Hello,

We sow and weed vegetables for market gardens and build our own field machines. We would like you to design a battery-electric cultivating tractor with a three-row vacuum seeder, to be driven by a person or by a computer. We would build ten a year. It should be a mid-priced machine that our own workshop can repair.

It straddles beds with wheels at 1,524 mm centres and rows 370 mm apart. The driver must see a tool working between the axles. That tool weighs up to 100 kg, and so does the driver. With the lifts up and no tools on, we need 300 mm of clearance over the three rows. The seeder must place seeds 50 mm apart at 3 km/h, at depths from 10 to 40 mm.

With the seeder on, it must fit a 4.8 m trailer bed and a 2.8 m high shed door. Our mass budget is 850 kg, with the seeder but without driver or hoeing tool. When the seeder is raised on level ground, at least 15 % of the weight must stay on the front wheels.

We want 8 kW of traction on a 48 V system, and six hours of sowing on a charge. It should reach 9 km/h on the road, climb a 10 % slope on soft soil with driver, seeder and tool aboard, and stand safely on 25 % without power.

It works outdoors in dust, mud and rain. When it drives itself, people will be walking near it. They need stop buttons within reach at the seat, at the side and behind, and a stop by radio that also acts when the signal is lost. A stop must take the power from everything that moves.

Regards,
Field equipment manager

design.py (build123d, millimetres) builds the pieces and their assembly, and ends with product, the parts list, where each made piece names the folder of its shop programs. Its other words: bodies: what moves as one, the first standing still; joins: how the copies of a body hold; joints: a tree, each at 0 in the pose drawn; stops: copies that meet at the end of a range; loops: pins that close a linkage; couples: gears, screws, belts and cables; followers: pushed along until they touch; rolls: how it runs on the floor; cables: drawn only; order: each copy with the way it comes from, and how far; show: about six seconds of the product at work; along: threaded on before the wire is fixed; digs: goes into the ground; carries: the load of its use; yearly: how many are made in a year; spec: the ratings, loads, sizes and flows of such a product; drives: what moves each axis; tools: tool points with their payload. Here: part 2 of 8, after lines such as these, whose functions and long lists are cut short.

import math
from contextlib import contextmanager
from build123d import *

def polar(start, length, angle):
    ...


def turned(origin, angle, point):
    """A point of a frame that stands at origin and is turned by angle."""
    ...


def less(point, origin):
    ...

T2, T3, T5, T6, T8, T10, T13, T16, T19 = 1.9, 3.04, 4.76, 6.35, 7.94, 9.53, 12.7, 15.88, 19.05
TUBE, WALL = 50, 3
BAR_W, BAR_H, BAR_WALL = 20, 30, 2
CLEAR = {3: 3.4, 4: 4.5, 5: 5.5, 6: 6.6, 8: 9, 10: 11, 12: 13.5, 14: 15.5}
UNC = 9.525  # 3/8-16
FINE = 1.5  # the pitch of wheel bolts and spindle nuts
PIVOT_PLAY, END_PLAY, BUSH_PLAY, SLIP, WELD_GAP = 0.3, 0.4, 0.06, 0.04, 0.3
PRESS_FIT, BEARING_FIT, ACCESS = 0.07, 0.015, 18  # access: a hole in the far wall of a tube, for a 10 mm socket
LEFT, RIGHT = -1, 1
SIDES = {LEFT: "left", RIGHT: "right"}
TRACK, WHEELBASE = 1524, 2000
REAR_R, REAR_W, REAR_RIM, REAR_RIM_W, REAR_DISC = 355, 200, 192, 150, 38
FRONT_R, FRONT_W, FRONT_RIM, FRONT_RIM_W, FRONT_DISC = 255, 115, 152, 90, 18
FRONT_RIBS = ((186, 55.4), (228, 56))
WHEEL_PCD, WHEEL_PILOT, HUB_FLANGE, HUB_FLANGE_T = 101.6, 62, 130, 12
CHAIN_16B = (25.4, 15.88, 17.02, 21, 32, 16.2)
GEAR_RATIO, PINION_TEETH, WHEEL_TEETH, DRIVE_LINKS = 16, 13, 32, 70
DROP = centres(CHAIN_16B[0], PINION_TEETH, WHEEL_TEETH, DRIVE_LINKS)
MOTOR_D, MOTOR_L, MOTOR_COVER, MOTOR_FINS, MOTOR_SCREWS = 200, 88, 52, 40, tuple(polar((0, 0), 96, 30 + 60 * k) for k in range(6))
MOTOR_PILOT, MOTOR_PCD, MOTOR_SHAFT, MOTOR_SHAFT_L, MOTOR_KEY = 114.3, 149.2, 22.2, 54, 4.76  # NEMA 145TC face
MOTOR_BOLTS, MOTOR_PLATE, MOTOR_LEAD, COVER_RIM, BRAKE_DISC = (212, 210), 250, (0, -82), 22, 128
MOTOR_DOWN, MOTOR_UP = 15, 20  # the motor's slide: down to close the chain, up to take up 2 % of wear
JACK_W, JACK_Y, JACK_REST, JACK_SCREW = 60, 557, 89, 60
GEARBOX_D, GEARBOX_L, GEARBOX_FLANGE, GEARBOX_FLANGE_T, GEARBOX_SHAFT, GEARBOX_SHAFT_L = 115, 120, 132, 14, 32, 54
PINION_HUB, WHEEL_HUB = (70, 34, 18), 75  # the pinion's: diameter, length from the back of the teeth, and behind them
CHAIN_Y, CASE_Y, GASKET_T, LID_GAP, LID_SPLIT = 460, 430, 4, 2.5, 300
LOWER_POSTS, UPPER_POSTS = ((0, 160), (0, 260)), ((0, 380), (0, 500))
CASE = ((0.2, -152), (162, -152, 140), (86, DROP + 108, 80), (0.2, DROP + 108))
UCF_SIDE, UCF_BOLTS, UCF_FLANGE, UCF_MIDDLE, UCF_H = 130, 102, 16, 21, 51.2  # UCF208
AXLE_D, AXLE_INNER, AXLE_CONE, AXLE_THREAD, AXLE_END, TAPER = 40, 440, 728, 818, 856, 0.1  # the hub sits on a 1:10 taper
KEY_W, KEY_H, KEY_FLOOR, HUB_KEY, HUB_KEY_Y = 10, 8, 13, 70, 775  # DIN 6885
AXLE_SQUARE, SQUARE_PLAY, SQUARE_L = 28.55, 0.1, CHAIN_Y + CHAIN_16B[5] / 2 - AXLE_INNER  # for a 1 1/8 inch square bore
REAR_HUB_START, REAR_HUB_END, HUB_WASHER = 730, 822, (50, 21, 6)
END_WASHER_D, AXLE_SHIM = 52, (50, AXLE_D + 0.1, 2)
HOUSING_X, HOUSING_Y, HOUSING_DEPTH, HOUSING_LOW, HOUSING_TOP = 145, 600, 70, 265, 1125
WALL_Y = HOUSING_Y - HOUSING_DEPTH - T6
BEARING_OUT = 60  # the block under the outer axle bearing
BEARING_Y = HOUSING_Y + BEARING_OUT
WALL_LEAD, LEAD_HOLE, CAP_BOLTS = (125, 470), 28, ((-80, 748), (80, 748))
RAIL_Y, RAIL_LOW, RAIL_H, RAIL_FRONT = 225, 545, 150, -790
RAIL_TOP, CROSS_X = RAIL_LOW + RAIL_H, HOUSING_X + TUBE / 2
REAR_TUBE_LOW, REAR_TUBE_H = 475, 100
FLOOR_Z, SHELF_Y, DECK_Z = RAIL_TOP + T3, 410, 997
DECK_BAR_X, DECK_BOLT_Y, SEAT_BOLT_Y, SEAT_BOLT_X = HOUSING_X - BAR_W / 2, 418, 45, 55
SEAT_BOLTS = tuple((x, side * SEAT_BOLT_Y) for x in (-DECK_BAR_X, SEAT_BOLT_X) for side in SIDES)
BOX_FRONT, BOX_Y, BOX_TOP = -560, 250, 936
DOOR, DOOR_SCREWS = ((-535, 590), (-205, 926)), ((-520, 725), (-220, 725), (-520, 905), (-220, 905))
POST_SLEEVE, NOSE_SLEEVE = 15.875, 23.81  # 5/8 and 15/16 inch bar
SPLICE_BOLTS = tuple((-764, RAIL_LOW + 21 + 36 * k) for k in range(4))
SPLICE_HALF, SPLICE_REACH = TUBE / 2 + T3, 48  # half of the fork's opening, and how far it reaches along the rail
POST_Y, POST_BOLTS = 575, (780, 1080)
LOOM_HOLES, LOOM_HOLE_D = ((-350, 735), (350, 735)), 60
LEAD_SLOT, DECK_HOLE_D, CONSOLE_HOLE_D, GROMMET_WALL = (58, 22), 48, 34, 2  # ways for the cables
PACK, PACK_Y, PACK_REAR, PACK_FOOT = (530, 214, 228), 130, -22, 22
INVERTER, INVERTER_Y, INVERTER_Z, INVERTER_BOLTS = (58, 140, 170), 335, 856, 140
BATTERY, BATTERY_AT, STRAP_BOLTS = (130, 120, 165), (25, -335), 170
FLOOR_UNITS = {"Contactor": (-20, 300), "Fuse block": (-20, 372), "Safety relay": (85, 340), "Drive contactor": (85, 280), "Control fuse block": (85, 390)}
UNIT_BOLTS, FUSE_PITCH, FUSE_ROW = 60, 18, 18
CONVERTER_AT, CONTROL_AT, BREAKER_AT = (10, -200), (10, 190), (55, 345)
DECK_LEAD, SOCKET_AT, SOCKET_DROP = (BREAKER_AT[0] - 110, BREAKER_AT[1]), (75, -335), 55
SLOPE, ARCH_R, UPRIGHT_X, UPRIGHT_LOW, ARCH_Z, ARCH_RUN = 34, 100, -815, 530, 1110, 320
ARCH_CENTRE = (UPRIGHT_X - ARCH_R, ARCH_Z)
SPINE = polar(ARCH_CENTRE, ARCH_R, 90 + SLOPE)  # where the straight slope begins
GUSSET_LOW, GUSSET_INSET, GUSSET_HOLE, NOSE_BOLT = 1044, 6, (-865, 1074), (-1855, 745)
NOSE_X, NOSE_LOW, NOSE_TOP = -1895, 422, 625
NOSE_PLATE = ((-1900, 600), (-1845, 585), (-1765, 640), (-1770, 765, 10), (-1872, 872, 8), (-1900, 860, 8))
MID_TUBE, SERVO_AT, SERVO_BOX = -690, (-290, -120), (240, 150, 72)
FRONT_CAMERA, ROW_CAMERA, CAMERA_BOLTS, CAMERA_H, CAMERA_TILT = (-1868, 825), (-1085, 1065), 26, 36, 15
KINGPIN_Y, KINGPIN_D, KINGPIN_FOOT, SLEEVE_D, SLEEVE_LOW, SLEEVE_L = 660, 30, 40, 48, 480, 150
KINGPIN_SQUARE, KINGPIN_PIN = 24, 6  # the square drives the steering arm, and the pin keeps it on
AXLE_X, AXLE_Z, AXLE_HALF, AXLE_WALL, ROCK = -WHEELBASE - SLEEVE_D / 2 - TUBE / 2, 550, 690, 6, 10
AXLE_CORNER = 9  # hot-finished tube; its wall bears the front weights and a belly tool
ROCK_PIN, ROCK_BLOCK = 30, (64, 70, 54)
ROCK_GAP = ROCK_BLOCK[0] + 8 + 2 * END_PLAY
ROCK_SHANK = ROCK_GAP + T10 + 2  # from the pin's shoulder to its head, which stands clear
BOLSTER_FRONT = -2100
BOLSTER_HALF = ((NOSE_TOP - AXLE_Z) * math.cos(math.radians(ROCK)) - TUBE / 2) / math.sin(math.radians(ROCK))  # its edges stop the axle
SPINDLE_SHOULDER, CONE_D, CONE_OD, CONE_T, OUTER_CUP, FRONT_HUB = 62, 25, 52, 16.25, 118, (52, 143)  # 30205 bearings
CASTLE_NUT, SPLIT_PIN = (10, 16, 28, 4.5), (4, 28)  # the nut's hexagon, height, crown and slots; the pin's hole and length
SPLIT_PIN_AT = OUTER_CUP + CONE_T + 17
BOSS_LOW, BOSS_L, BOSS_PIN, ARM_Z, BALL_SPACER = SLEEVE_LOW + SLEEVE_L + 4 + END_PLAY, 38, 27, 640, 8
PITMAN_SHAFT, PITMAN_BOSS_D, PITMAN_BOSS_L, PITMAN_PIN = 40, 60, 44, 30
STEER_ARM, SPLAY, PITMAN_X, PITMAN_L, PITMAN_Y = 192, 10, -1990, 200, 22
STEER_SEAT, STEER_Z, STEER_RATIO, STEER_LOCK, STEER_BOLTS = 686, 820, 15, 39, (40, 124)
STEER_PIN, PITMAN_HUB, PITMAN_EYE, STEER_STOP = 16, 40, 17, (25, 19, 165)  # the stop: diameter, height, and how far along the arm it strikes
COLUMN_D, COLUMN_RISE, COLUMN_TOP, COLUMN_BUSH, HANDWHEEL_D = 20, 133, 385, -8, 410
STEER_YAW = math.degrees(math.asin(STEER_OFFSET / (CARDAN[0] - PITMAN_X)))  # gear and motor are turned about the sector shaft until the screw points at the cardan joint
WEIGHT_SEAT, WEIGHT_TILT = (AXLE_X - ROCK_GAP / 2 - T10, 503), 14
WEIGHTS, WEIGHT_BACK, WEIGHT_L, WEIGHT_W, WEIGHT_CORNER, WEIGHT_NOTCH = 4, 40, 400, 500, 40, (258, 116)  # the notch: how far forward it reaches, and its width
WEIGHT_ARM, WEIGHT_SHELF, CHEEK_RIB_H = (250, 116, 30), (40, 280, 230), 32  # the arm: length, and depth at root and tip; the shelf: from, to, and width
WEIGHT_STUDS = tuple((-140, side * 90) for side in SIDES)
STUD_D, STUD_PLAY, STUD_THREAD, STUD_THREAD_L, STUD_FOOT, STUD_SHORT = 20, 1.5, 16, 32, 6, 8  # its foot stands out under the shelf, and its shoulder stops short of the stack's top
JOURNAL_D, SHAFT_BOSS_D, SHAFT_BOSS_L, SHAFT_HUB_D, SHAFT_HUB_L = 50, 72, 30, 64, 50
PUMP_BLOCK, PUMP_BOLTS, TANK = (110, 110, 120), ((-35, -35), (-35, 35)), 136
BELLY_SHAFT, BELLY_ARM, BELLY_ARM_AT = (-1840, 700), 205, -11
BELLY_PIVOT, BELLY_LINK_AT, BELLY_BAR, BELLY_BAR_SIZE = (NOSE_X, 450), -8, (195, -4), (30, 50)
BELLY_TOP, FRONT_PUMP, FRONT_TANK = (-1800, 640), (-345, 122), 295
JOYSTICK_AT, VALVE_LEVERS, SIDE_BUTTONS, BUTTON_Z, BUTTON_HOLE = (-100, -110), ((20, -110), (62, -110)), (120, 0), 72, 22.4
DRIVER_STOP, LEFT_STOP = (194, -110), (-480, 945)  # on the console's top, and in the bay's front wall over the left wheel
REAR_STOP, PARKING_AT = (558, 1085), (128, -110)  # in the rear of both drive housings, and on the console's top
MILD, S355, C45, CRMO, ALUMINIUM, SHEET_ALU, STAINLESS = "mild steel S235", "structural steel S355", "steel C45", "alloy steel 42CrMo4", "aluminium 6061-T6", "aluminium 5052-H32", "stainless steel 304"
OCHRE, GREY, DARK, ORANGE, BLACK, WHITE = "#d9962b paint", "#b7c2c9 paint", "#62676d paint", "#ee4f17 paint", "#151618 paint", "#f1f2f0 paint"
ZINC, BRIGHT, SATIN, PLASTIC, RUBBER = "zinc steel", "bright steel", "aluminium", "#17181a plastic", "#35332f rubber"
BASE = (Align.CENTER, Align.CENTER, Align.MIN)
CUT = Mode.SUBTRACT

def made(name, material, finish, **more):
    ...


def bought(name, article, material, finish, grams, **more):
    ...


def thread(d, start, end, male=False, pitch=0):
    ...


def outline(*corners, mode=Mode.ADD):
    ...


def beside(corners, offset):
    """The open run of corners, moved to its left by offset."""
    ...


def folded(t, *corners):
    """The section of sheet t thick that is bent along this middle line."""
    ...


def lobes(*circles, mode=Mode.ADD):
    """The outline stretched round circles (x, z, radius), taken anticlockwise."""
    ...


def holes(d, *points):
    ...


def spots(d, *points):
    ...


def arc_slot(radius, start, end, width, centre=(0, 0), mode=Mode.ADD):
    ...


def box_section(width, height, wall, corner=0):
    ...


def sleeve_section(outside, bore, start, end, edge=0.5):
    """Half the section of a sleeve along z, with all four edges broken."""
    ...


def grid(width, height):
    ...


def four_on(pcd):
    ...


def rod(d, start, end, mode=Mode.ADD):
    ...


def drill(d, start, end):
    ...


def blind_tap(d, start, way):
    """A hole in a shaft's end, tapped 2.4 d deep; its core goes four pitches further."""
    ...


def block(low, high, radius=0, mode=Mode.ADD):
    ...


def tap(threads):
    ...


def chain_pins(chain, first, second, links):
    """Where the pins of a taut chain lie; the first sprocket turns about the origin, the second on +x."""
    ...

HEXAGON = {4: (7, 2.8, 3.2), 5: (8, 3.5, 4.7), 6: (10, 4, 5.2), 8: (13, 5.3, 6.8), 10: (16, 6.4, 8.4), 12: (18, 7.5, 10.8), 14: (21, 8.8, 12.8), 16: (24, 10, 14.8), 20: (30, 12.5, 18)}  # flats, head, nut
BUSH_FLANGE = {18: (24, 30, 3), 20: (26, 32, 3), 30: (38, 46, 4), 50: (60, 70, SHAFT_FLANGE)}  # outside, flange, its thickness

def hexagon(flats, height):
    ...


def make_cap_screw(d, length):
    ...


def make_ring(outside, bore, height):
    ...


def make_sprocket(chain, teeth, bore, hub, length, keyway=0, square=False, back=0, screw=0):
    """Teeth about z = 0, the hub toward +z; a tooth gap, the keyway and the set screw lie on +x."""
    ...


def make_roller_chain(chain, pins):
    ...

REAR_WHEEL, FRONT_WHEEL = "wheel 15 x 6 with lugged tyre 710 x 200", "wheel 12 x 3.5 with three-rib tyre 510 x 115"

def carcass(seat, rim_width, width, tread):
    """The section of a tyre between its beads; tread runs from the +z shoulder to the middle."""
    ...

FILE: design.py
@bought("Front tyre", FRONT_WHEEL, "rubber", RUBBER, 5200)
def make_front_tyre():
    with BuildPart() as tyre:
        with BuildSketch(Plane.XZ):
            carcass(FRONT_RIM, FRONT_RIM_W, FRONT_W, [(FRONT_R - 13, FRONT_W / 2 - 4, 4), (FRONT_R - 8, 36, 3), (FRONT_R - 17, 30, 3), (FRONT_R - 14, 19, 3), (FRONT_R, 14, 4), (FRONT_R, 6)])
            spots(3, *((r, side * z) for r, z in FRONT_RIBS for side in SIDES))
        revolve(axis=Axis.Z)
    return tyre.part


# ---------------------------------------------------------------- traction

TRACTION = "brushless motor 48 V 4 kW 3000 rpm 13 N m, NEMA 145TC face, with 16 N m spring brake, encoder and winding sensor"
REDUCER = "planetary gearbox 16:1, 260 N m, 520 N m peak, NEMA 145TC input"
AXLE_BEARING = "four-bolt flange bearing, 40 bore, bolts 102 apart, triple-lip seals"
MOTOR_TAPS = [thread(UNC, (x, y, 0), (x, y, 20)) for x, y in four_on(MOTOR_PCD)]


@bought("Traction motor case", TRACTION, "aluminium", SATIN, 3400, threads=MOTOR_TAPS)
def make_traction_motor_case():
    with BuildPart() as case:
        with BuildSketch():
            Circle(MOTOR_D / 2 - 9)
            with PolarLocations(MOTOR_D / 2 - 6, MOTOR_FINS):
                Rectangle(12, 5)
        extrude(amount=MOTOR_L)
        rod(MOTOR_PILOT, (0, 0, 0), (0, 0, -4))
        for x, y in MOTOR_SCREWS:
            rod(11, (x, y, MOTOR_L - 16), (x, y, MOTOR_L))
            drill(5, (x, y, MOTOR_L - 10), (x, y, MOTOR_L))
        drill(166, (0, 0, 22), (0, 0, MOTOR_L - 8))
        drill(MOTOR_SHAFT + 0.2, (0, 0, -4), (0, 0, MOTOR_L))
        tap(MOTOR_TAPS)
    return case.part


# Stator, rotor, brake and encoder lie under the fins and the blue cover
@bought("Traction motor stator", TRACTION, "laminated steel and copper", "copper", 4600)
def make_traction_motor_stator():
    with BuildPart() as stator:
        with BuildSketch(Plane.XY.offset(26)):
            Circle(83)
            Circle(51, mode=CUT)
            with PolarLocations(62, 12):
                Rectangle(26, 5, mode=CUT)
        extrude(amount=MOTOR_L - 38)
    return stator.part


@bought("Traction motor rotor", TRACTION, "steel and magnets", BRIGHT, 3000)
def make_traction_motor_rotor():
    with BuildPart() as rotor:
        rod(MOTOR_SHAFT, (0, 0, -MOTOR_SHAFT_L), (0, 0, MOTOR_L + 42))
        rod(100, (0, 0, 22.3), (0, 0, MOTOR_L - 8.3))
        rod(BRAKE_DISC, (0, 0, MOTOR_L + 0.2), (0, 0, MOTOR_L + 6))  # the brake disc
        block((8, -MOTOR_KEY / 2, 2 - MOTOR_SHAFT_L), (MOTOR_SHAFT / 2 + 2.1, MOTOR_KEY / 2, -16))  # its key
    return rotor.part


@bought("Traction motor brake", TRACTION, "steel and copper", ZINC, 3000)
def make_traction_motor_brake():
    with BuildPart() as brake:
        with BuildSketch(Plane.XZ):
            r = BRAKE_DISC / 2 + 2
            outline((r, MOTOR_L), (r + 12, MOTOR_L), (r + 12, MOTOR_L + 32), (13, MOTOR_L + 32), (13, MOTOR_L + 6.2), (r, MOTOR_L + 6.2))
        revolve(axis=Axis.Z)
    return brake.part


@bought("Traction motor encoder", TRACTION, "plastic", PLASTIC, 60)
def make_traction_motor_encoder():
    with BuildPart() as encoder:
        rod(52, (0, 0, MOTOR_L + 32), (0, 0, MOTOR_L + 45))
        drill(MOTOR_SHAFT + 1, (0, 0, MOTOR_L + 32), (0, 0, MOTOR_L + 43))
    return encoder.part


@bought("Traction motor cover", TRACTION, "aluminium", "#1b84d0 paint", 576)
def make_traction_motor_cover():
    r, top = MOTOR_D / 2 + 1, MOTOR_L + MOTOR_COVER
    with BuildPart() as cover:
        with BuildSketch(Plane.XZ):
            outline((r - 13, MOTOR_L), (r, MOTOR_L), (r, top, 24), (62, top), (60, top + 2), (0, top + 2), (0, top - 3), (r - 13, top - 3, 16))
        revolve(axis=Axis.Z)
        for x, y in MOTOR_SCREWS:
            rod(12, (x, y, MOTOR_L), (x, y, MOTOR_L + COVER_RIM))
            drill(CLEAR[5], (x, y, MOTOR_L), (x, y, top))
            drill(11, (x, y, MOTOR_L + COVER_RIM), (x, y, top))
    return cover.part


@bought("Traction motor screw", TRACTION, "stainless steel", "stainless steel", 4)
def make_traction_motor_screw():
    return make_cap_screw(5, COVER_RIM + 8)


@bought("Motor face screw", "socket head cap screw 3/8-16 UNC x 1 1/2 inch", "alloy steel 12.9", ZINC, 27, threads=[thread(UNC, (0, 0, -6), (0, 0, -38.1), True)])
def make_motor_face_screw():
    return make_cap_screw(UNC, 38.1)


# The planetary gearbox takes the motor's spigot in its flange, and hangs through the motor plate
@bought("Gearbox housing", REDUCER, "steel", DARK, 5200)
def make_gearbox_housing():
    with BuildPart() as housing:
        with BuildSketch():
            RectangleRounded(GEARBOX_FLANGE, GEARBOX_FLANGE, 14)
            holes(CLEAR[10], *four_on(MOTOR_PCD))
        extrude(amount=GEARBOX_FLANGE_T)
        rod(GEARBOX_D, (0, 0, 0), (0, 0, GEARBOX_L))
        drill(MOTOR_PILOT + SLIP, (0, 0, 0), (0, 0, 4.5))
        drill(40.2, (0, 0, 0), (0, 0, 58))
        drill(96, (0, 0, 58), (0, 0, 94))
        drill(GEARBOX_SHAFT + 0.2, (0, 0, 94), (0, 0, GEARBOX_L))
    return housing.part


@bought("Gearbox sun shaft", REDUCER, "steel", BRIGHT, 400)
def make_gearbox_sun_shaft():
    with BuildPart() as sun:
        rod(40, (0, 0, 6), (0, 0, 58.3))
        rod(46, (0, 0, 58.3), (0, 0, 61))
        rod(12, (0, 0, 61), (0, 0, 80))
        drill(MOTOR_SHAFT, (0, 0, 6), (0, 0, MOTOR_SHAFT_L + 2))
        block((0, -MOTOR_KEY / 2, 6), (MOTOR_SHAFT / 2 + 2.4, MOTOR_KEY / 2, MOTOR_SHAFT_L + 2), mode=CUT)
    return sun.part


@bought("Gearbox output", REDUCER, "steel", BRIGHT, 1900)
def make_gearbox_output():
    end = GEARBOX_L + GEARBOX_SHAFT_L
    with BuildPart() as carrier:
        rod(90, (0, 0, 80.3), (0, 0, 93.7))
        with Locations(*[(*polar((0, 0), 27, 120 * k), 61.3) for k in range(3)]):  # the planets
            Cylinder(20.5, 19, align=BASE)
        rod(GEARBOX_SHAFT, (0, 0, 90), (0, 0, end))
        block((11, -KEY_W / 2, GEARBOX_L + 2), (GEARBOX_SHAFT / 2 + 3, KEY_W / 2, end - 2))  # its key
    return carrier.part


def set_screw_hole(bore, hub, length):
    return [thread(6, (hub / 2, 0, length / 2), (bore / 2, 0, length / 2))]


# The final drive runs in a closed case
@bought("Drive pinion", "sprocket 16B-1, 13 teeth, hub on both sides, bore 32, keyway 10", C45, "steel", 1700, threads=set_screw_hole(GEARBOX_SHAFT + 6, *PINION_HUB[:2]))
def make_drive_pinion():
    return make_sprocket(CHAIN_16B, PINION_TEETH, GEARBOX_SHAFT, *PINION_HUB[:2], KEY_W, back=PINION_HUB[2])


@bought("Chain wheel", "sprocket 16B-1, 32 teeth, hub with 1 1/8 inch square bore", C45, "steel", 6700, threads=set_screw_hole(AXLE_SQUARE, WHEEL_HUB, SQUARE_L))
def make_chain_wheel():
    return make_sprocket(CHAIN_16B, WHEEL_TEETH, AXLE_SQUARE + SQUARE_PLAY, WHEEL_HUB, SQUARE_L, square=True)


@bought("Drive chain", "roller chain 16B-1, simplex, 70 pitches, 60 kN, greased for life behind O-rings", "steel", "blackened steel", 4900)
def make_drive_chain():
    return make_roller_chain(CHAIN_16B, chain_pins(CHAIN_16B, PINION_TEETH, WHEEL_TEETH, DRIVE_LINKS))


# Two flanged bearings carry each stub axle
@bought("Axle bearing housing", AXLE_BEARING, "cast iron", "#24466b paint", 1620)
def make_axle_bearing_housing():
    with BuildPart() as housing:
        with BuildSketch():
            RectangleRounded(UCF_SIDE, UCF_SIDE, (UCF_SIDE - UCF_BOLTS) / 2)
            holes(16, *grid(UCF_BOLTS, UCF_BOLTS))
        extrude(amount=UCF_FLANGE)
        with Locations((0, 0, UCF_FLANGE)):
            Cone(49.5, 46, 20, align=BASE)
        drill(76, (0, 0, 0), (0, 0, UCF_MIDDLE - 10.5))
        drill(76, (0, 0, UCF_MIDDLE + 10.5), (0, 0, UCF_H))
        drill(51.9, (0, 0, 0), (0, 0, UCF_H))
        drill(58.2, (0, 0, UCF_MIDDLE - 5.1), (0, 0, UCF_MIDDLE + 5.1))  # the raceway
        rod(7, (0, -44, 27), (0, -57, 27))  # the grease nipple
    return housing.part


RING_TAP = [thread(6, (26, 0, UCF_H - 8), (AXLE_D / 2 - 1, 0, UCF_H - 8))]


@bought("Axle bearing inner ring", AXLE_BEARING, "bearing steel 100Cr6", BRIGHT, 279, threads=RING_TAP)
def make_axle_bearing_inner_ring():
    with BuildPart() as ring:
        with BuildSketch(Plane.XZ):
            sleeve_section(51.8, AXLE_D, 2, UCF_H)
            with Locations((26, UCF_MIDDLE)):
                Rectangle(6, 10)  # the balls
        revolve(axis=Axis.Z)
        tap(RING_TAP)
    return ring.part


def cone_radius(y):
    return (AXLE_D - TAPER * (y - AXLE_CONE)) / 2


def turned_axle():
    r, cone, neck, end = AXLE_D / 2, AXLE_CONE - AXLE_INNER, AXLE_THREAD - AXLE_INNER, AXLE_END - AXLE_INNER
    with BuildPart() as blank:
        with BuildSketch(Plane.XZ):
            outline((0, 0), (r - 2, 0), (r, 2), (r, cone), (cone_radius(AXLE_THREAD), neck), (10, neck), (10, end - 2), (8, end), (0, end))
        revolve(axis=Axis.Z)
    return blank.part


# A square carries the chain wheel; the nut draws the hub onto the keyed taper, whose grip alone holds 1200 N m
@made("Stub axle", CRMO, BRIGHT)
def make_stub_axle():
    blank = turned_axle()
    with BuildPart() as axle:
        add(blank)
        with BuildSketch():
            Circle(AXLE_D)
            Rectangle(AXLE_SQUARE, AXLE_SQUARE, mode=CUT)
        extrude(amount=SQUARE_L, mode=CUT)
        with BuildSketch(Plane.YZ.offset(KEY_FLOOR)):
            with Locations((0, HUB_KEY_Y - AXLE_INNER)):
                SlotOverall(HUB_KEY, KEY_W, rotation=90)
        extrude(amount=KEY_H, mode=CUT)
        blind_tap(10, (0, 0, 0), (0, 0, 1))
    return axle.part


# Bolted on a shaft's end, it shuts in the chain wheel or a lift arm
@made("End washer", S355, ZINC)
def make_end_washer():
    return make_ring(END_WASHER_D, CLEAR[10], T5)


# An outward thrust goes from the end washer through chain wheel and two of these to the inner bearing
@bought("Axle shim", "shim ring DIN 988 40 x 50 x 2", "steel", BRIGHT, 11)
def make_axle_shim():
    return make_ring(*AXLE_SHIM)


# It carries the outer bearing out toward the wheel, which takes a third off that bearing's load
@made("Bearing block", ALUMINIUM, SATIN)
def make_bearing_block():
    with BuildPart() as packer:
        with BuildSketch():
            RectangleRounded(UCF_SIDE, UCF_SIDE, (UCF_SIDE - UCF_BOLTS) / 2)
            holes(76, (0, 0))
            holes(CLEAR[14], *grid(UCF_BOLTS, UCF_BOLTS))
        extrude(amount=BEARING_OUT)
    return packer.part


# An inward thrust goes from the hub through it to the outer bearing
@made("Axle spacer", S355, ZINC)
def make_axle_spacer():
    with BuildPart() as spacer:
        with BuildSketch(Plane.XZ):
            sleeve_section(AXLE_SHIM[0], AXLE_D + PIVOT_PLAY, 0, REAR_HUB_START - BEARING_Y - UCF_H - END_PLAY)
        revolve(axis=Axis.Z)
    return spacer.part


@made("Rear hub", C45, ZINC)
def make_rear_hub():
    face, end = TRACK / 2 + REAR_DISC - REAR_HUB_START, REAR_HUB_END - REAR_HUB_START
    mouth, nose = cone_radius(REAR_HUB_START + 0.5), cone_radius(REAR_HUB_END - 0.5)
    with BuildPart() as hub:
        with BuildSketch(Plane.XZ):
            outline((mouth + 0.5, 0), (33, 0), (34, 1), (34, face - HUB_FLANGE_T), (HUB_FLANGE / 2, face - HUB_FLANGE_T), (HUB_FLANGE / 2, face), (WHEEL_PILOT / 2, face),
                    (WHEEL_PILOT / 2, end - 2), (WHEEL_PILOT / 2 - 2, end), (nose + 0.5, end), (nose, end - 0.5), (mouth, 0.5))
        revolve(axis=Axis.Z)
        with BuildSketch():
            spots(12, *four_on(WHEEL_PCD))
            Rectangle(KEY_FLOOR + KEY_H + 0.3, KEY_W, align=(Align.MIN, Align.CENTER))
        extrude(amount=end, mode=CUT)
    return hub.part


@bought("Hub washer", "hardened clamping washer DIN 6340, 21 x 50 x 6", "hardened steel", ZINC, 76)
def make_hub_washer():
    return make_ring(*HUB_WASHER)


# ---------------------------------------------------------------- rear chassis

MOTOR_SLIDE, SLIDE_MIDDLE = MOTOR_DOWN + MOTOR_UP, DROP + (MOTOR_UP - MOTOR_DOWN) / 2
PLATE_Y = HOUSING_Y - T6  # the motor plate's outer face


def make_drive_housing(side):
    """Its origin is on the axle, in the outer face; the flanges point to +y."""
    x = HOUSING_X - T6 / 2
    with BuildPart() as housing:
        with BuildSketch(Plane.XY.offset(HOUSING_LOW - REAR_R)):
            folded(T6, (-x, HOUSING_DEPTH), (-x, T6 / 2), (x, T6 / 2), (x, HOUSING_DEPTH))
        extrude(amount=HOUSING_TOP - HOUSING_LOW, dir=(0, 0, 1))
        with BuildSketch(Plane.XZ):
            spots(56, (0, 0))
            spots(CLEAR[14], *grid(UCF_BOLTS, UCF_BOLTS))
            with Locations((0, SLIDE_MIDDLE)):
                SlotCenterToCenter(MOTOR_SLIDE, MOTOR_D + 6, rotation=90)
            with Locations(*[(a, SLIDE_MIDDLE + b) for a, b in grid(*MOTOR_BOLTS)]):  # the slots set the chain's tension
                SlotCenterToCenter(MOTOR_SLIDE, CLEAR[10], rotation=90)
        extrude(amount=T6, dir=(0, 1, 0), mode=CUT)
        for z in POST_BOLTS:
            drill(10, (side * HOUSING_X, HOUSING_Y - POST_Y, z - REAR_R), (side * (HOUSING_X - 10), HOUSING_Y - POST_Y, z - REAR_R))
        y, z = HOUSING_Y - REAR_STOP[0], REAR_STOP[1] - REAR_R
        drill(BUTTON_HOLE, (-side * HOUSING_X, y, z), (-side * (HOUSING_X - 10), y, z))
    return housing.part


@made("Left drive housing", MILD, OCHRE)
def make_left_drive_housing():
    return make_drive_housing(LEFT)


# The mirror image of the left one
@made("Right drive housing", MILD, OCHRE)
def make_right_drive_housing():
    return make_drive_housing(RIGHT)


# It closes the housing toward the bay and carries the inner bearing
@made("Housing wall", MILD, OCHRE)
def make_housing_wall():
    with BuildPart() as wall:
        with BuildSketch(Plane.XZ):
            top = HOUSING_TOP - REAR_R - 3
            outline((-HOUSING_X, top), (-HOUSING_X, 116), (-158, 76), (-158, -158, 130), (158, -158, 130), (158, 76), (HOUSING_X, 116), (HOUSING_X, top))
            holes(56, (0, 0))
            holes(CLEAR[14], *grid(UCF_BOLTS, UCF_BOLTS))
            with Locations((0, SLIDE_MIDDLE)):
                RectangleRounded(140, 130 + MOTOR_SLIDE, 25, mode=CUT)
            with Locations((-WALL_LEAD[0], WALL_LEAD[1])):
                SlotOverall(*LEAD_SLOT, rotation=90, mode=CUT)
            holes(6, *CAP_BOLTS)
        extrude(amount=T6 / 2, both=True)
    return wall.part


@made("Bearing spacer", MILD, OCHRE)
def make_bearing_spacer():
    with BuildPart() as spacer:
        with BuildSketch(Plane.XZ):
            sleeve_section(26, CLEAR[14], 0, HOUSING_DEPTH - T6)
        revolve(axis=Axis.Z)
    return spacer.part


@made("Housing cap", MILD, OCHRE)
def make_housing_cap():
    """Its origin is on the housing's top, in the inner wall's face."""
    with BuildPart() as cap:
        with BuildSketch(Plane.YZ):
            folded(T2, (-HOUSING_DEPTH - T6 + 2, T2 / 2), (T2 / 2, T2 / 2), (T2 / 2, -36))
        extrude(amount=HOUSING_X - 4, both=True)
        for x, z in CAP_BOLTS:
            drill(CLEAR[6], (x, -1, z + REAR_R - HOUSING_TOP), (x, 5, z + REAR_R - HOUSING_TOP))
    return cap.part


@made("Motor plate", MILD, OCHRE)
def make_motor_plate():
    with BuildPart() as plate:
        with BuildSketch(Plane.XZ):
            RectangleRounded(MOTOR_PLATE, MOTOR_PLATE, 12)
            holes(GEARBOX_D + 0.3, (0, 0))
            holes(CLEAR[10], *four_on(MOTOR_PCD))
            holes(10, *grid(*MOTOR_BOLTS))
            holes(LEAD_HOLE, MOTOR_LEAD)
        extrude(amount=T10 / 2, both=True)
    return plate.part


# It lies on the motor plate's top edge; its screw stands on the rest, lifts the plate and carries the chain's pull
@made("Jack lug", MILD, OCHRE)
def make_jack_lug():
    """Its origin is on the screw, and +y points to the plate."""
    with BuildPart() as lug:
        with BuildSketch():
            outline((-JACK_W / 2, PLATE_Y - JACK_Y), (-18, -16, 14), (18, -16, 14), (JACK_W / 2, PLATE_Y - JACK_Y))
            holes(10, (0, 0))
        extrude(amount=T13)
    return lug.part


# It stands out from the housing's wall, over the gearbox
@made("Jack rest", MILD, OCHRE)
def make_jack_rest():
    with BuildPart() as rest:
        with BuildSketch():
            outline((-JACK_W / 2, WALL_Y + T6 - JACK_Y), (JACK_W / 2, WALL_Y + T6 - JACK_Y), (JACK_W / 2, 14, 8), (-JACK_W / 2, 14, 8))
        extrude(amount=T13)
    return rest.part


# Band, gaskets and lids keep soil off the drive chain
@made("Chain case band", MILD, OCHRE)
def make_chain_case_band():
    with BuildPart() as band:
        with BuildSketch(Plane.XZ):
            folded(T2, *CASE)
        extrude(amount=(WALL_Y - CASE_Y) / 2, both=True)
    return band.part


def make_case_sheet(t, keep, posts, hole, axle_hole=0):
    """The part of the case's outline that lies above or below the parting of its two lids."""
    corners = beside(CASE, -3)[1:3]
    with BuildPart() as sheet:
        with BuildSketch(Plane.XZ):
            outline(*corners, *((-x, z, radius) for x, z, radius in corners[::-1]))
            split(bisect_by=Plane((0, LID_SPLIT, 0), z_dir=(0, 1, 0)), keep=keep)
            holes(hole, *posts)
            if axle_hole:
                holes(axle_hole, (0, 0))
        extrude(amount=t / 2, both=True)
    return sheet.part


# Closed-cell foam, drawn at its free thickness; the lid is screwed down on its posts and squeezes it to LID_GAP
@made("Chain case gasket", "foam", "black rubber")
def make_chain_case_gasket():
    return make_case_sheet(GASKET_T, Keep.TOP, UPPER_POSTS, 22)


@made("Lower case gasket", "foam", "black rubber")
def make_lower_case_gasket():
    return make_case_sheet(GASKET_T, Keep.BOTTOM, LOWER_POSTS, 22, END_WASHER_D)


# Each of the two lids drops and comes out forward while the tractor stands on its wheels
@made("Chain case lid", MILD, OCHRE)
def make_chain_case_lid():
    return make_case_sheet(T5, Keep.TOP, UPPER_POSTS, CLEAR[8])


@made("Lower case lid", MILD, OCHRE)
def make_lower_case_lid():
    return make_case_sheet(T5, Keep.BOTTOM, LOWER_POSTS, CLEAR[8])


@made("Lid post", MILD, OCHRE)
def make_lid_post():
    length = WALL_Y - CASE_Y + LID_GAP
    with BuildPart() as post:
        with BuildSketch(Plane.XZ):
            outline((0, 0), (10, 0), (10, length), (4, length), (4, length - 18), (3.4, length - 18), (3.4, length - 24), (0, length - 26))
        revolve(axis=Axis.Z)
    return post.part


# The cross tubes tie the two housings together under the bay
@made("Front cross tube", MILD, OCHRE)
def make_front_cross_tube():
    with BuildPart() as tube:
        with BuildSketch(Plane.XZ):
            box_section(TUBE, RAIL_H, WALL)
        extrude(amount=HOUSING_Y, both=True)
    return tube.part


@made("Rear cross tube", MILD, OCHRE)
def make_rear_cross_tube():
    with BuildPart() as tube:
        with BuildSketch(Plane.XZ):
            box_section(TUBE, REAR_TUBE_H, WALL)
        extrude(amount=HOUSING_Y - 16, both=True)
    return tube.part


@made("Frame rail", MILD, OCHRE)
def make_frame_rail():
    with BuildPart() as rail:
        with BuildSketch(Plane.YZ):
            box_section(TUBE, RAIL_H, WALL)
        extrude(amount=-RAIL_FRONT - HOUSING_X - TUBE)
        with BuildSketch(Plane.XZ):
            spots(math.ceil(POST_SLEEVE), *(less(bolt, (RAIL_FRONT, RAIL_LOW + RAIL_H / 2)) for bolt in SPLICE_BOLTS))
        extrude(amount=TUBE, both=True, mode=CUT)
    return rail.part


def make_tube_sleeve(outside, bore):
    with BuildPart() as sleeve:
        with BuildSketch(Plane.XZ):
            sleeve_section(outside, bore, 0, TUBE, 0.3)
        revolve(axis=Axis.Z)
    return sleeve.part


# Welded through the rail and dressed flush, it takes the full tightening of a splice bolt
@made("Rail sleeve", S355, OCHRE)
def make_rail_sleeve():
    return make_tube_sleeve(POST_SLEEVE, CLEAR[10])


@made("Shelf bar", MILD, OCHRE)
def make_shelf_bar():
    with BuildPart() as bar:
        with BuildSketch(Plane.XZ):
            box_section(BAR_W, BAR_H, BAR_WALL)
        extrude(amount=WALL_Y, both=True)
    return bar.part


@made("Deck bar", MILD, OCHRE)
def make_deck_bar():
    with BuildPart() as bar:
        with BuildSketch(Plane.XZ):
            Rectangle(BAR_W, BAR_H)
        extrude(amount=WALL_Y, both=True)
        with BuildSketch():
            spots(CLEAR[8], *((0, side * y) for side in SIDES for y in (SEAT_BOLT_Y, DECK_BOLT_Y)))
        extrude(amount=BAR_H, both=True, mode=CUT)
    return bar.part


# It lies between the deck bars and takes the seat's rear bolts; the front bar is welded to the bay's wall, which carries the driver
@made("Seat bearer", MILD, OCHRE)
def make_seat_bearer():
    with BuildPart() as bearer:
        with BuildSketch():
            Rectangle(2 * DECK_BAR_X - BAR_W, 2 * SEAT_BOLT_Y + 30)
            holes(CLEAR[8], *SEAT_BOLTS[2:])
        extrude(amount=-T6)
    return bearer.part


def bolt_pair(centre, apart=UNIT_BOLTS):
    return [(centre[0] + way * apart / 2, centre[1]) for way in (-1, 1)]


@made("Floor", MILD, OCHRE)
def make_floor():
    with BuildPart() as floor:
        with BuildSketch():
            half = [(BOX_FRONT, BOX_Y), (-CROSS_X, BOX_Y, 8), (-CROSS_X, SHELF_Y, 8), (HOUSING_X - 4, SHELF_Y, 8)]
            outline(*half, *((x, -y, *radius) for x, y, *radius in half[::-1]))
            holes(CLEAR[10], *((PACK_REAR + PACK_FOOT, side * PACK_Y) for side in SIDES))
            holes(CLEAR[6], *bolt_pair(BATTERY_AT, STRAP_BOLTS), *(bolt for point in FLOOR_UNITS.values() for bolt in bolt_pair(point)))
        extrude(amount=T3)
    return floor.part


# It parts the two packs as they slide in
@made("Pack guide", MILD, OCHRE)
def make_pack_guide():
    with BuildPart() as guide:
        with BuildSketch(Plane.YZ):
            box_section(2 * (PACK_Y - PACK[1] / 2 - 3), BAR_H, BAR_WALL)
        extrude(amount=PACK[0] - 10)
    return guide.part

# It carries the inverters
@made("Bay wall", MILD, OCHRE)
def make_bay_wall():
    with BuildPart() as wall:
        with BuildSketch(Plane.YZ):
            y, gate, top = WALL_Y + 20, BOX_Y - T3, DECK_Z - FLOOR_Z
            outline((-y, 0), (-gate, 0), (-gate, BOX_TOP - T3 - FLOOR_Z, 3.5), (gate, BOX_TOP - T3 - FLOOR_Z, 3.5), (gate, 0), (y, 0), (y, top), (-y, top))
            holes(LOOM_HOLE_D, *((a, z - FLOOR_Z) for a, z in LOOM_HOLES))
            holes(BUTTON_HOLE, less(LEFT_STOP, (0, FLOOR_Z)))
            holes(CLEAR[6], *((a, INVERTER_Z + z - FLOOR_Z) for a, z in grid(2 * INVERTER_Y, INVERTER_BOLTS)))
        extrude(amount=-T3)
    return wall.part


@made("Battery hood", MILD, OCHRE)
def make_battery_hood():
    y, top, origin = BOX_Y - T3 / 2, BOX_TOP - FLOOR_Z - T3 / 2, (BOX_FRONT, FLOOR_Z)
    with BuildPart() as hood:
        with BuildSketch(Plane.YZ):
            folded(T3, (-y, 0), (-y, top), (y, top), (y, 0))
        extrude(amount=-BOX_FRONT - HOUSING_X - T3, dir=(1, 0, 0))
        with BuildSketch(Plane.XZ.offset(BOX_Y - 5)):  # the opening behind the door
            spots(CLEAR[6], *(less(screw, origin) for screw in DOOR_SCREWS))
            with Locations(less((-370, 815), origin)):
                RectangleRounded(250, 160, 15)
        extrude(amount=10, mode=CUT)
    return hood.part


@made("Battery box front", MILD, OCHRE)
def make_battery_box_front():
    with BuildPart() as front:
        with BuildSketch(Plane.YZ):
            outline((-BOX_Y, -T3), (BOX_Y, -T3), (BOX_Y, BOX_TOP - FLOOR_Z, 6.5), (-BOX_Y, BOX_TOP - FLOOR_Z, 6.5))
        extrude(amount=-T3)
    return front.part


@made("Battery door", MILD, OCHRE)
def make_battery_door():
    with BuildPart() as door:
        with BuildSketch(Plane.XZ):
            size = less(DOOR[1], DOOR[0])
            RectangleRounded(*size, 4, align=Align.MIN)
            holes(CLEAR[6], *(less(screw, DOOR[0]) for screw in DOOR_SCREWS))
        extrude(amount=T2)
    return door.part


@made("Deck", MILD, OCHRE)
def make_deck():
    with BuildPart() as deck:
        with BuildSketch():
            RectangleRounded(2 * HOUSING_X, 2 * WALL_Y - 6, 3)
            with Locations((0, WALL_Y), (0, -WALL_Y)):  # round the chain cases
                RectangleRounded(212, 2 * (WALL_Y - CASE_Y) + 20, 4, mode=CUT)
            holes(CLEAR[8], *grid(2 * DECK_BAR_X, 2 * DECK_BOLT_Y), *SEAT_BOLTS)
            holes(CLEAR[6], *bolt_pair(CONVERTER_AT), *bolt_pair(CONTROL_AT), *bolt_pair(BREAKER_AT), *bolt_pair(SOCKET_AT))
            holes(DECK_HOLE_D, DECK_LEAD)
        extrude(amount=T3)
    return deck.part


# ---------------------------------------------------------------- spine


def on_slope(along, above=0):
    return turned(SPINE, SLOPE, (along, above))


@made("Arch", MILD, OCHRE)
def make_arch():
    """Its origin is at the foot of the upright."""
    foot = (UPRIGHT_X, UPRIGHT_LOW)
    with BuildPart() as arch:
        with BuildLine(Plane.XZ):
            Line((0, 0), (0, ARCH_Z - UPRIGHT_LOW))
            CenterArc(less(ARCH_CENTRE, foot), ARCH_R, 0, 90 + SLOPE)
            Line(less(SPINE, foot), less(on_slope(-ARCH_RUN), foot))
        with BuildSketch():
            box_section(TUBE, TUBE, WALL)
        sweep()
    return arch.part


@made("Slope tube", MILD, OCHRE)
def make_slope_tube():
    """It runs down along -x from the arch, and is mitred to the nose."""
    length = (on_slope(-ARCH_RUN)[0] - NOSE_X - TUBE / 2) / math.cos(math.radians(SLOPE))
    with BuildPart() as tube:
        with BuildSketch(Plane.YZ):
            box_section(TUBE, TUBE, WALL)
        extrude(amount=-length - TUBE)
        split(bisect_by=Plane((-length, 0, 0), z_dir=Vector(1, 0, 0).rotate(Axis.Y, SLOPE)))
    return tube.part


@made("Arch gusset", MILD, OCHRE)
def make_arch_gusset():
    r, edge = ARCH_R + TUBE / 2 - GUSSET_INSET, TUBE / 2 - GUSSET_INSET
    peak = (ARCH_CENTRE[0] + r, ARCH_Z + r * math.tan(math.radians(45 + SLOPE / 2)), r)
    knee = on_slope((GUSSET_LOW - on_slope(0, -edge)[1]) / math.sin(math.radians(SLOPE)), -edge)
    with BuildPart() as gusset:
        with BuildSketch(Plane.XZ):
            outline(*(less(corner, ARCH_CENTRE) for corner in ((peak[0], GUSSET_LOW), peak, on_slope(8 - ARCH_RUN, edge), on_slope(8 - ARCH_RUN, -edge), knee)))
            holes(8, less(GUSSET_HOLE, ARCH_CENTRE))
        extrude(amount=T3 / 2, both=True)
    return gusset.part


@made("Splice plate", MILD, OCHRE)
def make_splice_plate():
    with BuildPart() as plate:
        with BuildSketch(Plane.XZ):
            outline((-22, 0, 3), (SPLICE_REACH, 0, 6), (SPLICE_REACH, RAIL_H, 6), (-22, RAIL_H, 3))
            holes(CLEAR[10], *(less(bolt, (RAIL_FRONT, RAIL_LOW)) for bolt in SPLICE_BOLTS))
        extrude(amount=T6 / 2, both=True)
    return plate.part


# It stands each splice plate off the arch, so that the fork passes over the rail with 3 mm a side
@made("Splice packer", MILD, OCHRE)
def make_splice_packer():
    with BuildPart() as packer:
        with BuildSketch(Plane.XZ):
            outline((-28, 0, 2), (-4, 0, 2), (-4, RAIL_H, 2), (-28, RAIL_H, 2))
        extrude(amount=T3 / 2, both=True)
    return packer.part


# It fills that gap before the bolts go in, and is cut from the gauge that the two weldments call for
@made("Splice shim", MILD, ZINC)
def make_splice_shim():
    with BuildPart() as shim:
        with BuildSketch(Plane.XZ):
            outline((2, 0, 6), (SPLICE_REACH, 0, 6), (SPLICE_REACH, RAIL_H, 6), (2, RAIL_H, 6))
            holes(CLEAR[12], *(less(bolt, (RAIL_FRONT, RAIL_LOW)) for bolt in SPLICE_BOLTS))
        extrude(amount=T3 / 2, both=True)
    return shim.part


@made("Spine cross tube", MILD, OCHRE)
def make_spine_cross_tube():
    with BuildPart() as tube:
        with BuildSketch(Plane.XZ):
            box_section(TUBE, TUBE, WALL)
        extrude(amount=RAIL_Y - TUBE / 2, both=True)
    return tube.part


@made("Nose post", MILD, OCHRE)
def make_nose_post():
    with BuildPart() as post:
        with BuildSketch():
            box_section(TUBE, TUBE, WALL)
        extrude(amount=NOSE_TOP - NOSE_LOW)
        drill(math.ceil(NOSE_SLEEVE), (0, -TUBE, BELLY_PIVOT[1] - NOSE_LOW), (0, TUBE, BELLY_PIVOT[1] - NOSE_LOW))
    return post.part


# Welded through the post and dressed flush, it backs the belly link's collar
@made("Nose sleeve", S355, OCHRE)
def make_nose_sleeve():
    return make_tube_sleeve(NOSE_SLEEVE, 16.5)


@made("Nose plate", MILD, OCHRE)
def make_nose_plate():
    with BuildPart() as plate:
        with BuildSketch(Plane.XZ):
            outline(*(less(corner, BELLY_SHAFT) for corner in NOSE_PLATE))
            holes(SHAFT_BOSS_D + WELD_GAP, (0, 0))
            holes(CLEAR[10], less(NOSE_BOLT, BELLY_SHAFT))
            holes(CLEAR[5], *(less((FRONT_CAMERA[0], FRONT_CAMERA[1] + way * CAMERA_BOLTS / 2), BELLY_SHAFT) for way in (-1, 1)))
        extrude(amount=T6 / 2, both=True)
    return plate.part


@made("Bolster", MILD, OCHRE)
def make_bolster():
    with BuildPart() as bolster:
        with BuildSketch():
            half = [(BOLSTER_FRONT, BOLSTER_HALF, 6), (AXLE_X + ROCK_GAP / 2 + 16, BOLSTER_HALF, 6), (NOSE_X - 30, RAIL_Y + TUBE / 2 - 1), (NOSE_X + 18, RAIL_Y + TUBE / 2 - 1)]
            outline(*(less(corner, (AXLE_X, 0)) for corner in (*half, *((x, -y, *radius) for x, y, *radius in half[::-1]))))
        extrude(amount=T6)
    return bolster.part


def make_cheek(pin):
    top = NOSE_TOP - AXLE_Z
    with BuildPart() as cheek:
        with BuildSketch(Plane.YZ):
            outline((-BOLSTER_HALF + 6, top), (-BOLSTER_HALF + 6, top - 26, 5), (-40, -42, 30), (40, -42, 30), (BOLSTER_HALF - 6, top - 26, 5), (BOLSTER_HALF - 6, top))
            holes(pin + PIVOT_PLAY, (0, 0))
        extrude(amount=T10 / 2, both=True)
    return cheek.part


# The axle rocks between two cheeks under the bolster; the pin slides through the front one
@made("Pivot cheek", MILD, OCHRE)
def make_pivot_cheek():
    return make_cheek(ROCK_PIN)


# The nut draws the pin's shoulder against the rear one, so the pin can't turn and the cheeks aren't drawn together
@made("Shoulder cheek", MILD, OCHRE)
def make_shoulder_cheek():
    return make_cheek(20)


# Two of them tie the rear cheek to the nose tube
@made("Bolster rib", MILD, OCHRE)
def make_bolster_rib():
    length = NOSE_X - TUBE / 2 - AXLE_X - ROCK_GAP / 2 - T10
    with BuildPart() as rib:
        with BuildSketch(Plane.XZ):
            outline((0, 0), (0, -TUBE - 20), (length, 4 - TUBE), (length, 0))
        extrude(amount=T6 / 2, both=True)
    return rib.part


# Two of them, in line with the bolster's ribs, carry the weights' moment over the axle from cheek to cheek
@made("Cheek rib", MILD, OCHRE)
def make_cheek_rib():
    with BuildPart() as rib:
        with BuildSketch(Plane.XZ):
            Rectangle(ROCK_GAP, CHEEK_RIB_H, align=(Align.CENTER, Align.MAX))
        extrude(amount=T10 / 2, both=True)
    return rib.part


# Two of them stand out from the front cheek, one each side of the pivot pin
@made("Weight arm", MILD, OCHRE)
def make_weight_arm():
    length, root, tip = WEIGHT_ARM
    with BuildPart() as arm:
        with BuildSketch(Plane.XZ):
            outline((0, 0), (0, root), (*turned((0, 0), WEIGHT_TILT, (-length, tip)), 10), turned((0, 0), WEIGHT_TILT, (-length, 0)))
        extrude(amount=T10 / 2, both=True)
    return arm.part


# It is welded under both arms, and the weights lie on it
@made("Weight shelf", MILD, OCHRE)
def make_weight_shelf():
    start, end, width = WEIGHT_SHELF
    with BuildPart() as shelf:
        with BuildSketch():
            with Locations((-(start + end) / 2, 0)):
                RectangleRounded(end - start, width, 20)
            holes(STUD_D + WELD_GAP, *WEIGHT_STUDS)
        extrude(amount=-T6)
    return shelf.part


STUD_SHOULDER = WEIGHTS * T16 - STUD_SHORT


# Two of them are welded into the shelf from below; they guide the weights on, and their nuts clamp the stack
@made("Weight stud", S355, OCHRE)
def make_weight_stud():
    r, s, low, top = STUD_D / 2, STUD_THREAD / 2, -T6 - STUD_FOOT, STUD_SHOULDER + STUD_THREAD_L
    with BuildPart() as stud:
        with BuildSketch(Plane.XZ):
            outline((0, low), (r - 1, low), (r, low + 1), (r, STUD_SHOULDER - 1), (r - 1, STUD_SHOULDER), (s, STUD_SHOULDER), (s, top - 1.5), (s - 1.5, top), (0, top))
        revolve(axis=Axis.Z)
    return stud.part


# The stack balances the raised seeder; one person lifts each plate, and its notch straddles the arms
@made("Front weight", MILD, OCHRE)
def make_front_weight():
    back, front, y = -WEIGHT_BACK, -WEIGHT_BACK - WEIGHT_L, WEIGHT_W / 2
    reach, notch = WEIGHT_NOTCH
    half = [(-reach, notch / 2, 8), (back, notch / 2, 8), (back, y, 8), (front, y, WEIGHT_CORNER)]
    with BuildPart() as weight:
        with BuildSketch():
            outline(*half, *((x, -y, radius) for x, y, radius in half[::-1]))
            holes(STUD_D + STUD_PLAY, *WEIGHT_STUDS)
        extrude(amount=T16)
    return weight.part


# The pitman arm meets one of them at each lock
@made("Steering stop", MILD, OCHRE)
def make_steering_stop():
    with BuildPart() as stop:
        rod(STEER_STOP[0], (0, 0, 0), (0, 0, STEER_STOP[1]))
    return stop.part


@made("Steering gear stool", MILD, DARK)
def make_steering_gear_stool():
    top = STEER_SEAT - NOSE_TOP - T6
    with BuildPart() as stool:
        with BuildSketch(Plane.YZ.offset(-46)):
            folded(T6, (-104, 0), (-104, top - T6 / 2), (104, top - T6 / 2), (104, 0))
        extrude(amount=106, dir=(1, 0, 0))
        with BuildSketch():
            spots(CLEAR[8], *(turned((0, 0), STEER_YAW, bolt) for bolt in grid(*STEER_BOLTS)))
            Circle(PITMAN_SHAFT / 2 + 2)
        extrude(amount=top, mode=CUT)
    return stool.part


@made("Column bracket", MILD, "#8d6a45 paint")
def make_column_bracket():
    foot = TUBE / 2 - COLUMN_RISE
    with BuildPart() as bracket:
        with BuildSketch(Plane.YZ):
            outline((-240, foot), (-190, foot), (-150, foot + 24, 20), (150, foot + 24, 20), (190, foot), (240, foot), (30, 26, 20), (-150, 26, 12))
            holes(23, (0, 0))
            with Locations((-105, -12)):
                SlotCenterToCenter(22, 14, rotation=90, mode=CUT)
        extrude(amount=T6 / 2, both=True)
    return bracket.part


@made("Column stay", MILD, OCHRE)
def make_column_stay():
    with BuildPart() as stay:
        with BuildSketch(Plane.YZ):
            outline((-50, TUBE / 2 - COLUMN_RISE), (50, TUBE / 2 - COLUMN_RISE), (22, 26, 20), (-22, 26, 20))
            holes(23, (0, 0))
        extrude(amount=T6 / 2, both=True)
    return stay.part


# It carries the steering controller and the row camera
@made("Servo shelf", MILD, OCHRE)
def make_servo_shelf():
    with BuildPart() as shelf:
        with BuildSketch():
            RectangleRounded(110, 2 * RAIL_Y + 20, 6)
            holes(CLEAR[6], *bolt_pair((0, SERVO_AT[1])))
        extrude(amount=-T3)
    return shelf.part


# It reaches back from the shelf, and holds the row camera between the gussets, over the middle row; the slot lets it be aimed
@made("Camera plate", MILD, OCHRE)
def make_camera_plate():
    front = (-CAMERA_BOLTS / 2, 0)
    foot = [less(on_slope(SERVO_AT[0] + along, -TUBE / 2), ROW_CAMERA) for along in (58, 5)]
    with BuildPart() as plate:
        with BuildSketch(Plane.XZ):
            outline((26, -22, 8), (26, 22, 8), (-70, 22, 30), polar(foot[1], 15, SLOPE + 90), foot[1], foot[0], (-40, -22, 10))
            holes(CLEAR[5], front)
            arc_slot(CAMERA_BOLTS, -CAMERA_TILT, CAMERA_TILT, CLEAR[5], front, CUT)
        extrude(amount=T5 / 2, both=True)
    return plate.part


@made("Pump bracket", MILD, BLACK)
def make_pump_bracket():
    foot = TUBE / 2 - FRONT_PUMP[1]
    with BuildPart() as bracket:
        with BuildSketch(Plane.XZ):
            outline((-85, foot), (58, foot), (55, -12, 10), (-55, -12, 10))
            holes(CLEAR[10], *((along, across) for across, along in PUMP_BOLTS))
        extrude(amount=T10 / 2, both=True)
    return bracket.part


# ---------------------------------------------------------------- front axle


@made("Axle tube", S355, OCHRE)
def make_axle_tube():
    with BuildPart() as tube:
        with BuildSketch(Plane.XZ):
            box_section(TUBE, TUBE, AXLE_WALL, AXLE_CORNER)
        extrude(amount=(AXLE_HALF - ROCK_BLOCK[1] / 2) / 2, both=True)
    return tube.part


# The middle of the front axle, bushed for its pin
@made("Pivot block", S355, OCHRE)
def make_pivot_block():
    """Its bore runs along z."""
    length, width, height = ROCK_BLOCK
    with BuildPart() as pivot:
        Box(width, height, length)
        Hole(BUSH_FLANGE[ROCK_PIN][0] / 2)
        drill(6, (0, 0, 0), (0, -height, 0))  # for the grease nipple
    return pivot.part


# The front axle rocks on it
@made("Pivot pin", C45, BRIGHT)
def make_pivot_pin():
    r, grip = ROCK_PIN / 2, ROCK_SHANK
    with BuildPart() as pin:
        with BuildSketch(Plane.XZ):
            outline((0, 12), (19, 12), (20, 11), (20, 0), (r, 0), (r, 0.5 - grip), (r - 0.5, -grip), (10, -grip), (10, -grip - 38), (8, -grip - 40), (0, -grip - 40))
        revolve(axis=Axis.Z)
        drill(6, (-20, 0, 6), (20, 0, 6))  # for a tommy bar
    return pin.part


@made("Kingpin sleeve", S355, OCHRE)
def make_kingpin_sleeve():
    with BuildPart() as sleeve:
        with BuildSketch(Plane.XZ):
            r, seat = SLEEVE_D / 2, BUSH_FLANGE[KINGPIN_D][0] / 2
            outline((seat + 0.5, 0), (r - 0.5, 0), (r, 0.5), (r, SLEEVE_L - 0.5), (r - 0.5, SLEEVE_L), (seat + 0.5, SLEEVE_L), (seat, SLEEVE_L - 0.5), (seat, SLEEVE_L - 28),
                    (KINGPIN_D / 2 + 0.5, SLEEVE_L - 28), (KINGPIN_D / 2 + 0.5, 28), (seat, 28), (seat, 0.5))
        revolve(axis=Axis.Z)
        drill(6, (0, 0, AXLE_Z - SLEEVE_LOW), (SLEEVE_D, 0, AXLE_Z - SLEEVE_LOW))  # for the grease nipple
    return sleeve.part


@made("Sleeve gusset", MILD, OCHRE)
def make_sleeve_gusset():
    """Its origin is on the kingpin; +y points outward."""
    front = AXLE_X + WHEELBASE - TUBE / 2 + 9
    with BuildPart() as gusset:
        with BuildSketch():
            outline((front, 28, 4), (front, -110, 4), (front + 32, -110, 10), (30, -84, 10), (30, 30, 28))
            holes(SLEEVE_D + WELD_GAP, (0, 0))
        extrude(amount=T5 / 2, both=True)
    return gusset.part


SQUARE_LOW = BOSS_LOW - FRONT_R


def turned_kingpin():
    """Its origin is on the spindle."""
    r, foot, shoulder, top = KINGPIN_D / 2, KINGPIN_FOOT / 2, SLEEVE_LOW - BUSH_FLANGE[KINGPIN_D][2] - 0.05 - FRONT_R, SQUARE_LOW + BOSS_L
    with BuildPart() as blank:
        with BuildSketch(Plane.XZ):
            outline((0, -32), (foot - 1, -32), (foot, -31), (foot, shoulder), (r, shoulder), (r, top - 1), (r - 1, top), (0, top))
        revolve(axis=Axis.Z)
    return blank.part


# It turns in two flanged bushes inside the sleeve
@made("Kingpin", CRMO, OCHRE)
def make_kingpin():
    blank = turned_kingpin()
    with BuildPart() as kingpin:
        add(blank)
        with BuildSketch(Plane.XY.offset(SQUARE_LOW)):
            Circle(KINGPIN_D)
            Rectangle(KINGPIN_SQUARE, KINGPIN_SQUARE, mode=CUT)
        extrude(amount=BOSS_L, mode=CUT)
        drill(25, (0, -KINGPIN_FOOT, 0), (0, KINGPIN_FOOT, 0))
        drill(KINGPIN_PIN, (-KINGPIN_D, 0, SQUARE_LOW + BOSS_PIN), (KINGPIN_D, 0, SQUARE_LOW + BOSS_PIN))
    return kingpin.part


# It carries two taper roller bearings inside the hub
@made("Spindle", S355, BRIGHT)
def make_spindle():
    r, foot, neck = CONE_D / 2 - 0.01, KINGPIN_FOOT / 2, OUTER_CUP + CONE_T - 1
    with BuildPart() as spindle:
        with BuildSketch(Plane.XZ):
            outline((0, -foot - 3), (11.4, -foot - 3), (12.4, -foot - 2), (12.4, foot), (17.5, foot), (17.5, SPINDLE_SHOULDER - 1), (16.5, SPINDLE_SHOULDER), (r, SPINDLE_SHOULDER),
                    (r, neck - 1), (r - 1, neck), (10, neck), (10, neck + 29), (8, neck + 31), (0, neck + 31))
        revolve(axis=Axis.Z)
        drill(SPLIT_PIN[0], (-CONE_D, 0, SPLIT_PIN_AT), (CONE_D, 0, SPLIT_PIN_AT))
    return spindle.part


# It sets the bearings' end play, a quarter of a millimetre a slot, and the split pin locks it there
@bought("Castle nut", "thin castle nut DIN 979 M20 x 1.5", "steel", ZINC, 50, threads=[thread(20, (0, 0, 0), (0, 0, CASTLE_NUT[0]), pitch=FINE)])
def make_castle_nut():
    low, height, crown, slot = CASTLE_NUT
    body = hexagon(HEXAGON[20][0], low)
    with BuildPart() as nut:
        add(body)
        Cylinder(crown / 2, height, align=BASE)
        with BuildSketch(Plane.XY.offset(low)):
            for turn in (0, 60, 120):
                Rectangle(2 * crown, slot, rotation=turn)
        extrude(amount=height, mode=CUT)
        drill(20, (0, 0, 0), (0, 0, height))
    return nut.part


@bought("Split pin", "split pin ISO1234 4 x 28, zinc-plated steel", "mild steel", ZINC, 3)
def make_split_pin():
    """Its eye stands on z = 0, and its legs point to -z."""
    d, length = SPLIT_PIN[0] - 0.3, SPLIT_PIN[1]
    with BuildPart() as pin:
        rod(d, (0, 0, 2), (0, 0, -length))
        rod(2 * d - 0.4, (0, -d / 2 - 0.1, d), (0, d / 2 + 0.1, d))
        drill(d - 0.4, (0, -d, d), (0, d, d))
        block((-0.1, -d, -length), (0.1, d, -1), mode=CUT)
    return pin.part


@made("Front hub", C45, ZINC)
def make_front_hub():
    (start, end), seat, face, r = FRONT_HUB, (CONE_OD - PRESS_FIT) / 2, TRACK / 2 - KINGPIN_Y + FRONT_DISC, WHEEL_PILOT / 2
    with BuildPart() as hub:
        with BuildSketch(Plane.XZ):
            outline((seat + 0.5, start), (32, start), (33, start + 1), (33, face - HUB_FLANGE_T), (HUB_FLANGE / 2, face - HUB_FLANGE_T), (HUB_FLANGE / 2, face), (r, face), (r, end - 1), (r - 1, end),
                    (seat + 0.5, end), (seat, end - 0.5), (seat, OUTER_CUP), (22.5, OUTER_CUP), (22.5, SPINDLE_SHOULDER + CONE_T), (seat, SPINDLE_SHOULDER + CONE_T), (seat, start + 0.5))
        revolve(axis=Axis.Z)
        with BuildSketch():
            spots(12, *four_on(WHEEL_PCD))
        extrude(amount=end, mode=CUT)
    return hub.part


TAPER_BEARING = "taper roller bearing 30205, 25 x 52 x 16.25"


# Bearings and seal lie inside the front hub
@bought("Hub bearing cup", TAPER_BEARING, "bearing steel 100Cr6", "ground steel", 50)
def make_hub_bearing_cup():
    with BuildPart() as cup:
        with BuildSketch(Plane.XZ):
            outline((20.5, 0), (CONE_OD / 2, 0, 1), (CONE_OD / 2, 13), (23.7, 13))
        revolve(axis=Axis.Z)
    return cup.part


@bought("Hub bearing cone", TAPER_BEARING, "bearing steel 100Cr6", "ground steel", 100)
def make_hub_bearing_cone():
    with BuildPart() as cone:
        with BuildSketch(Plane.XZ):
            outline((CONE_D / 2, 1.25), (16, 1.25), (16, 3), (21.1, 2.6), (23.6, 12.8), (19, 14), (19, CONE_T), (CONE_D / 2, CONE_T, 1))
        revolve(axis=Axis.Z)
    return cone.part


@bought("Hub seal", "shaft seal 35 x 52 x 7, with dust lip", "rubber NBR", "black rubber", 18)
def make_hub_seal():
    with BuildPart() as seal:
        with BuildSketch(Plane.XZ):
            outline((18.5, 0), (CONE_OD / 2, 0), (CONE_OD / 2, 7), (24, 7), (24, 2), (20, 2), (20, 6), (17.5, 5))
        revolve(axis=Axis.Z)
    return seal.part


@bought("Hub cap", "grease cap 52 mm, drive-in", "steel", "blackened steel", 90)
def make_hub_cap():
    with BuildPart() as cap:
        with BuildSketch(Plane.XZ):
            outline((24.5, -6), (CONE_OD / 2, -6), (CONE_OD / 2, 0), (28, 0), (28, 2), (23, 4), (22, 32, 3), (19, 35), (18.5, 52, 4), (0, 52),
                    (0, 50.5), (17, 50.5, 2.5), (17.5, 34.3), (20.5, 31.3, 1.5), (21.5, 2), (24.5, 0))
        revolve(axis=Axis.Z)
    return cap.part


# ---------------------------------------------------------------- steering


def turned_arm_boss():
    with BuildPart() as blank:
        with BuildSketch(Plane.XZ):
            sleeve_section(SLEEVE_D, KINGPIN_SQUARE - 1, 0, BOSS_L)
        revolve(axis=Axis.Z)
    return blank.part


@made("Arm boss", S355, DARK)
def make_arm_boss():
    blank = turned_arm_boss()
    with BuildPart() as boss:
        add(blank)
        with BuildSketch():
            Rectangle(KINGPIN_SQUARE + SQUARE_PLAY, KINGPIN_SQUARE + SQUARE_PLAY)
        extrude(amount=BOSS_L, mode=CUT)
        drill(KINGPIN_PIN, (-SLEEVE_D, 0, BOSS_PIN), (SLEEVE_D, 0, BOSS_PIN))
    return boss.part


# It is pinned to the steering gear's shaft, under the stool
@made("Pitman boss", S355, DARK)
def make_pitman_boss():
    with BuildPart() as boss:
        with BuildSketch(Plane.XZ):
            sleeve_section(PITMAN_BOSS_D, PITMAN_SHAFT + SLIP, 0, PITMAN_BOSS_L)
        revolve(axis=Axis.Z)
        drill(STEER_PIN, (-PITMAN_BOSS_D, 0, PITMAN_PIN), (PITMAN_BOSS_D, 0, PITMAN_PIN))
    return boss.part


@made("Steering arm", MILD, DARK)
def make_steering_arm():
    with BuildPart() as arm:
        with BuildSketch():
            lobes((0, 0, SLEEVE_D / 2 + 10), (STEER_ARM, 0, 17))
            holes(SLEEVE_D + WELD_GAP, (0, 0))
            holes(12 + PIVOT_PLAY, (STEER_ARM, 0))
        extrude(amount=T10)
    return arm.part


@made("Pitman arm", MILD, DARK)
def make_pitman_arm():
    with BuildPart() as arm:
        with BuildSketch():
            lobes((0, 0, PITMAN_HUB), (PITMAN_L, -PITMAN_Y, PITMAN_EYE), (PITMAN_L, PITMAN_Y, PITMAN_EYE))
            holes(PITMAN_BOSS_D + WELD_GAP, (0, 0))
            holes(12 + PIVOT_PLAY, (PITMAN_L, -PITMAN_Y), (PITMAN_L, PITMAN_Y))
        extrude(amount=T10)
    return arm.part


@made("Ball spacer", MILD, ZINC)
def make_ball_spacer():
    with BuildPart() as spacer:
        with BuildSketch(Plane.XZ):
            sleeve_section(16, 12.2, 0, BALL_SPACER, 0.3)
        revolve(axis=Axis.Z)
    return spacer.part
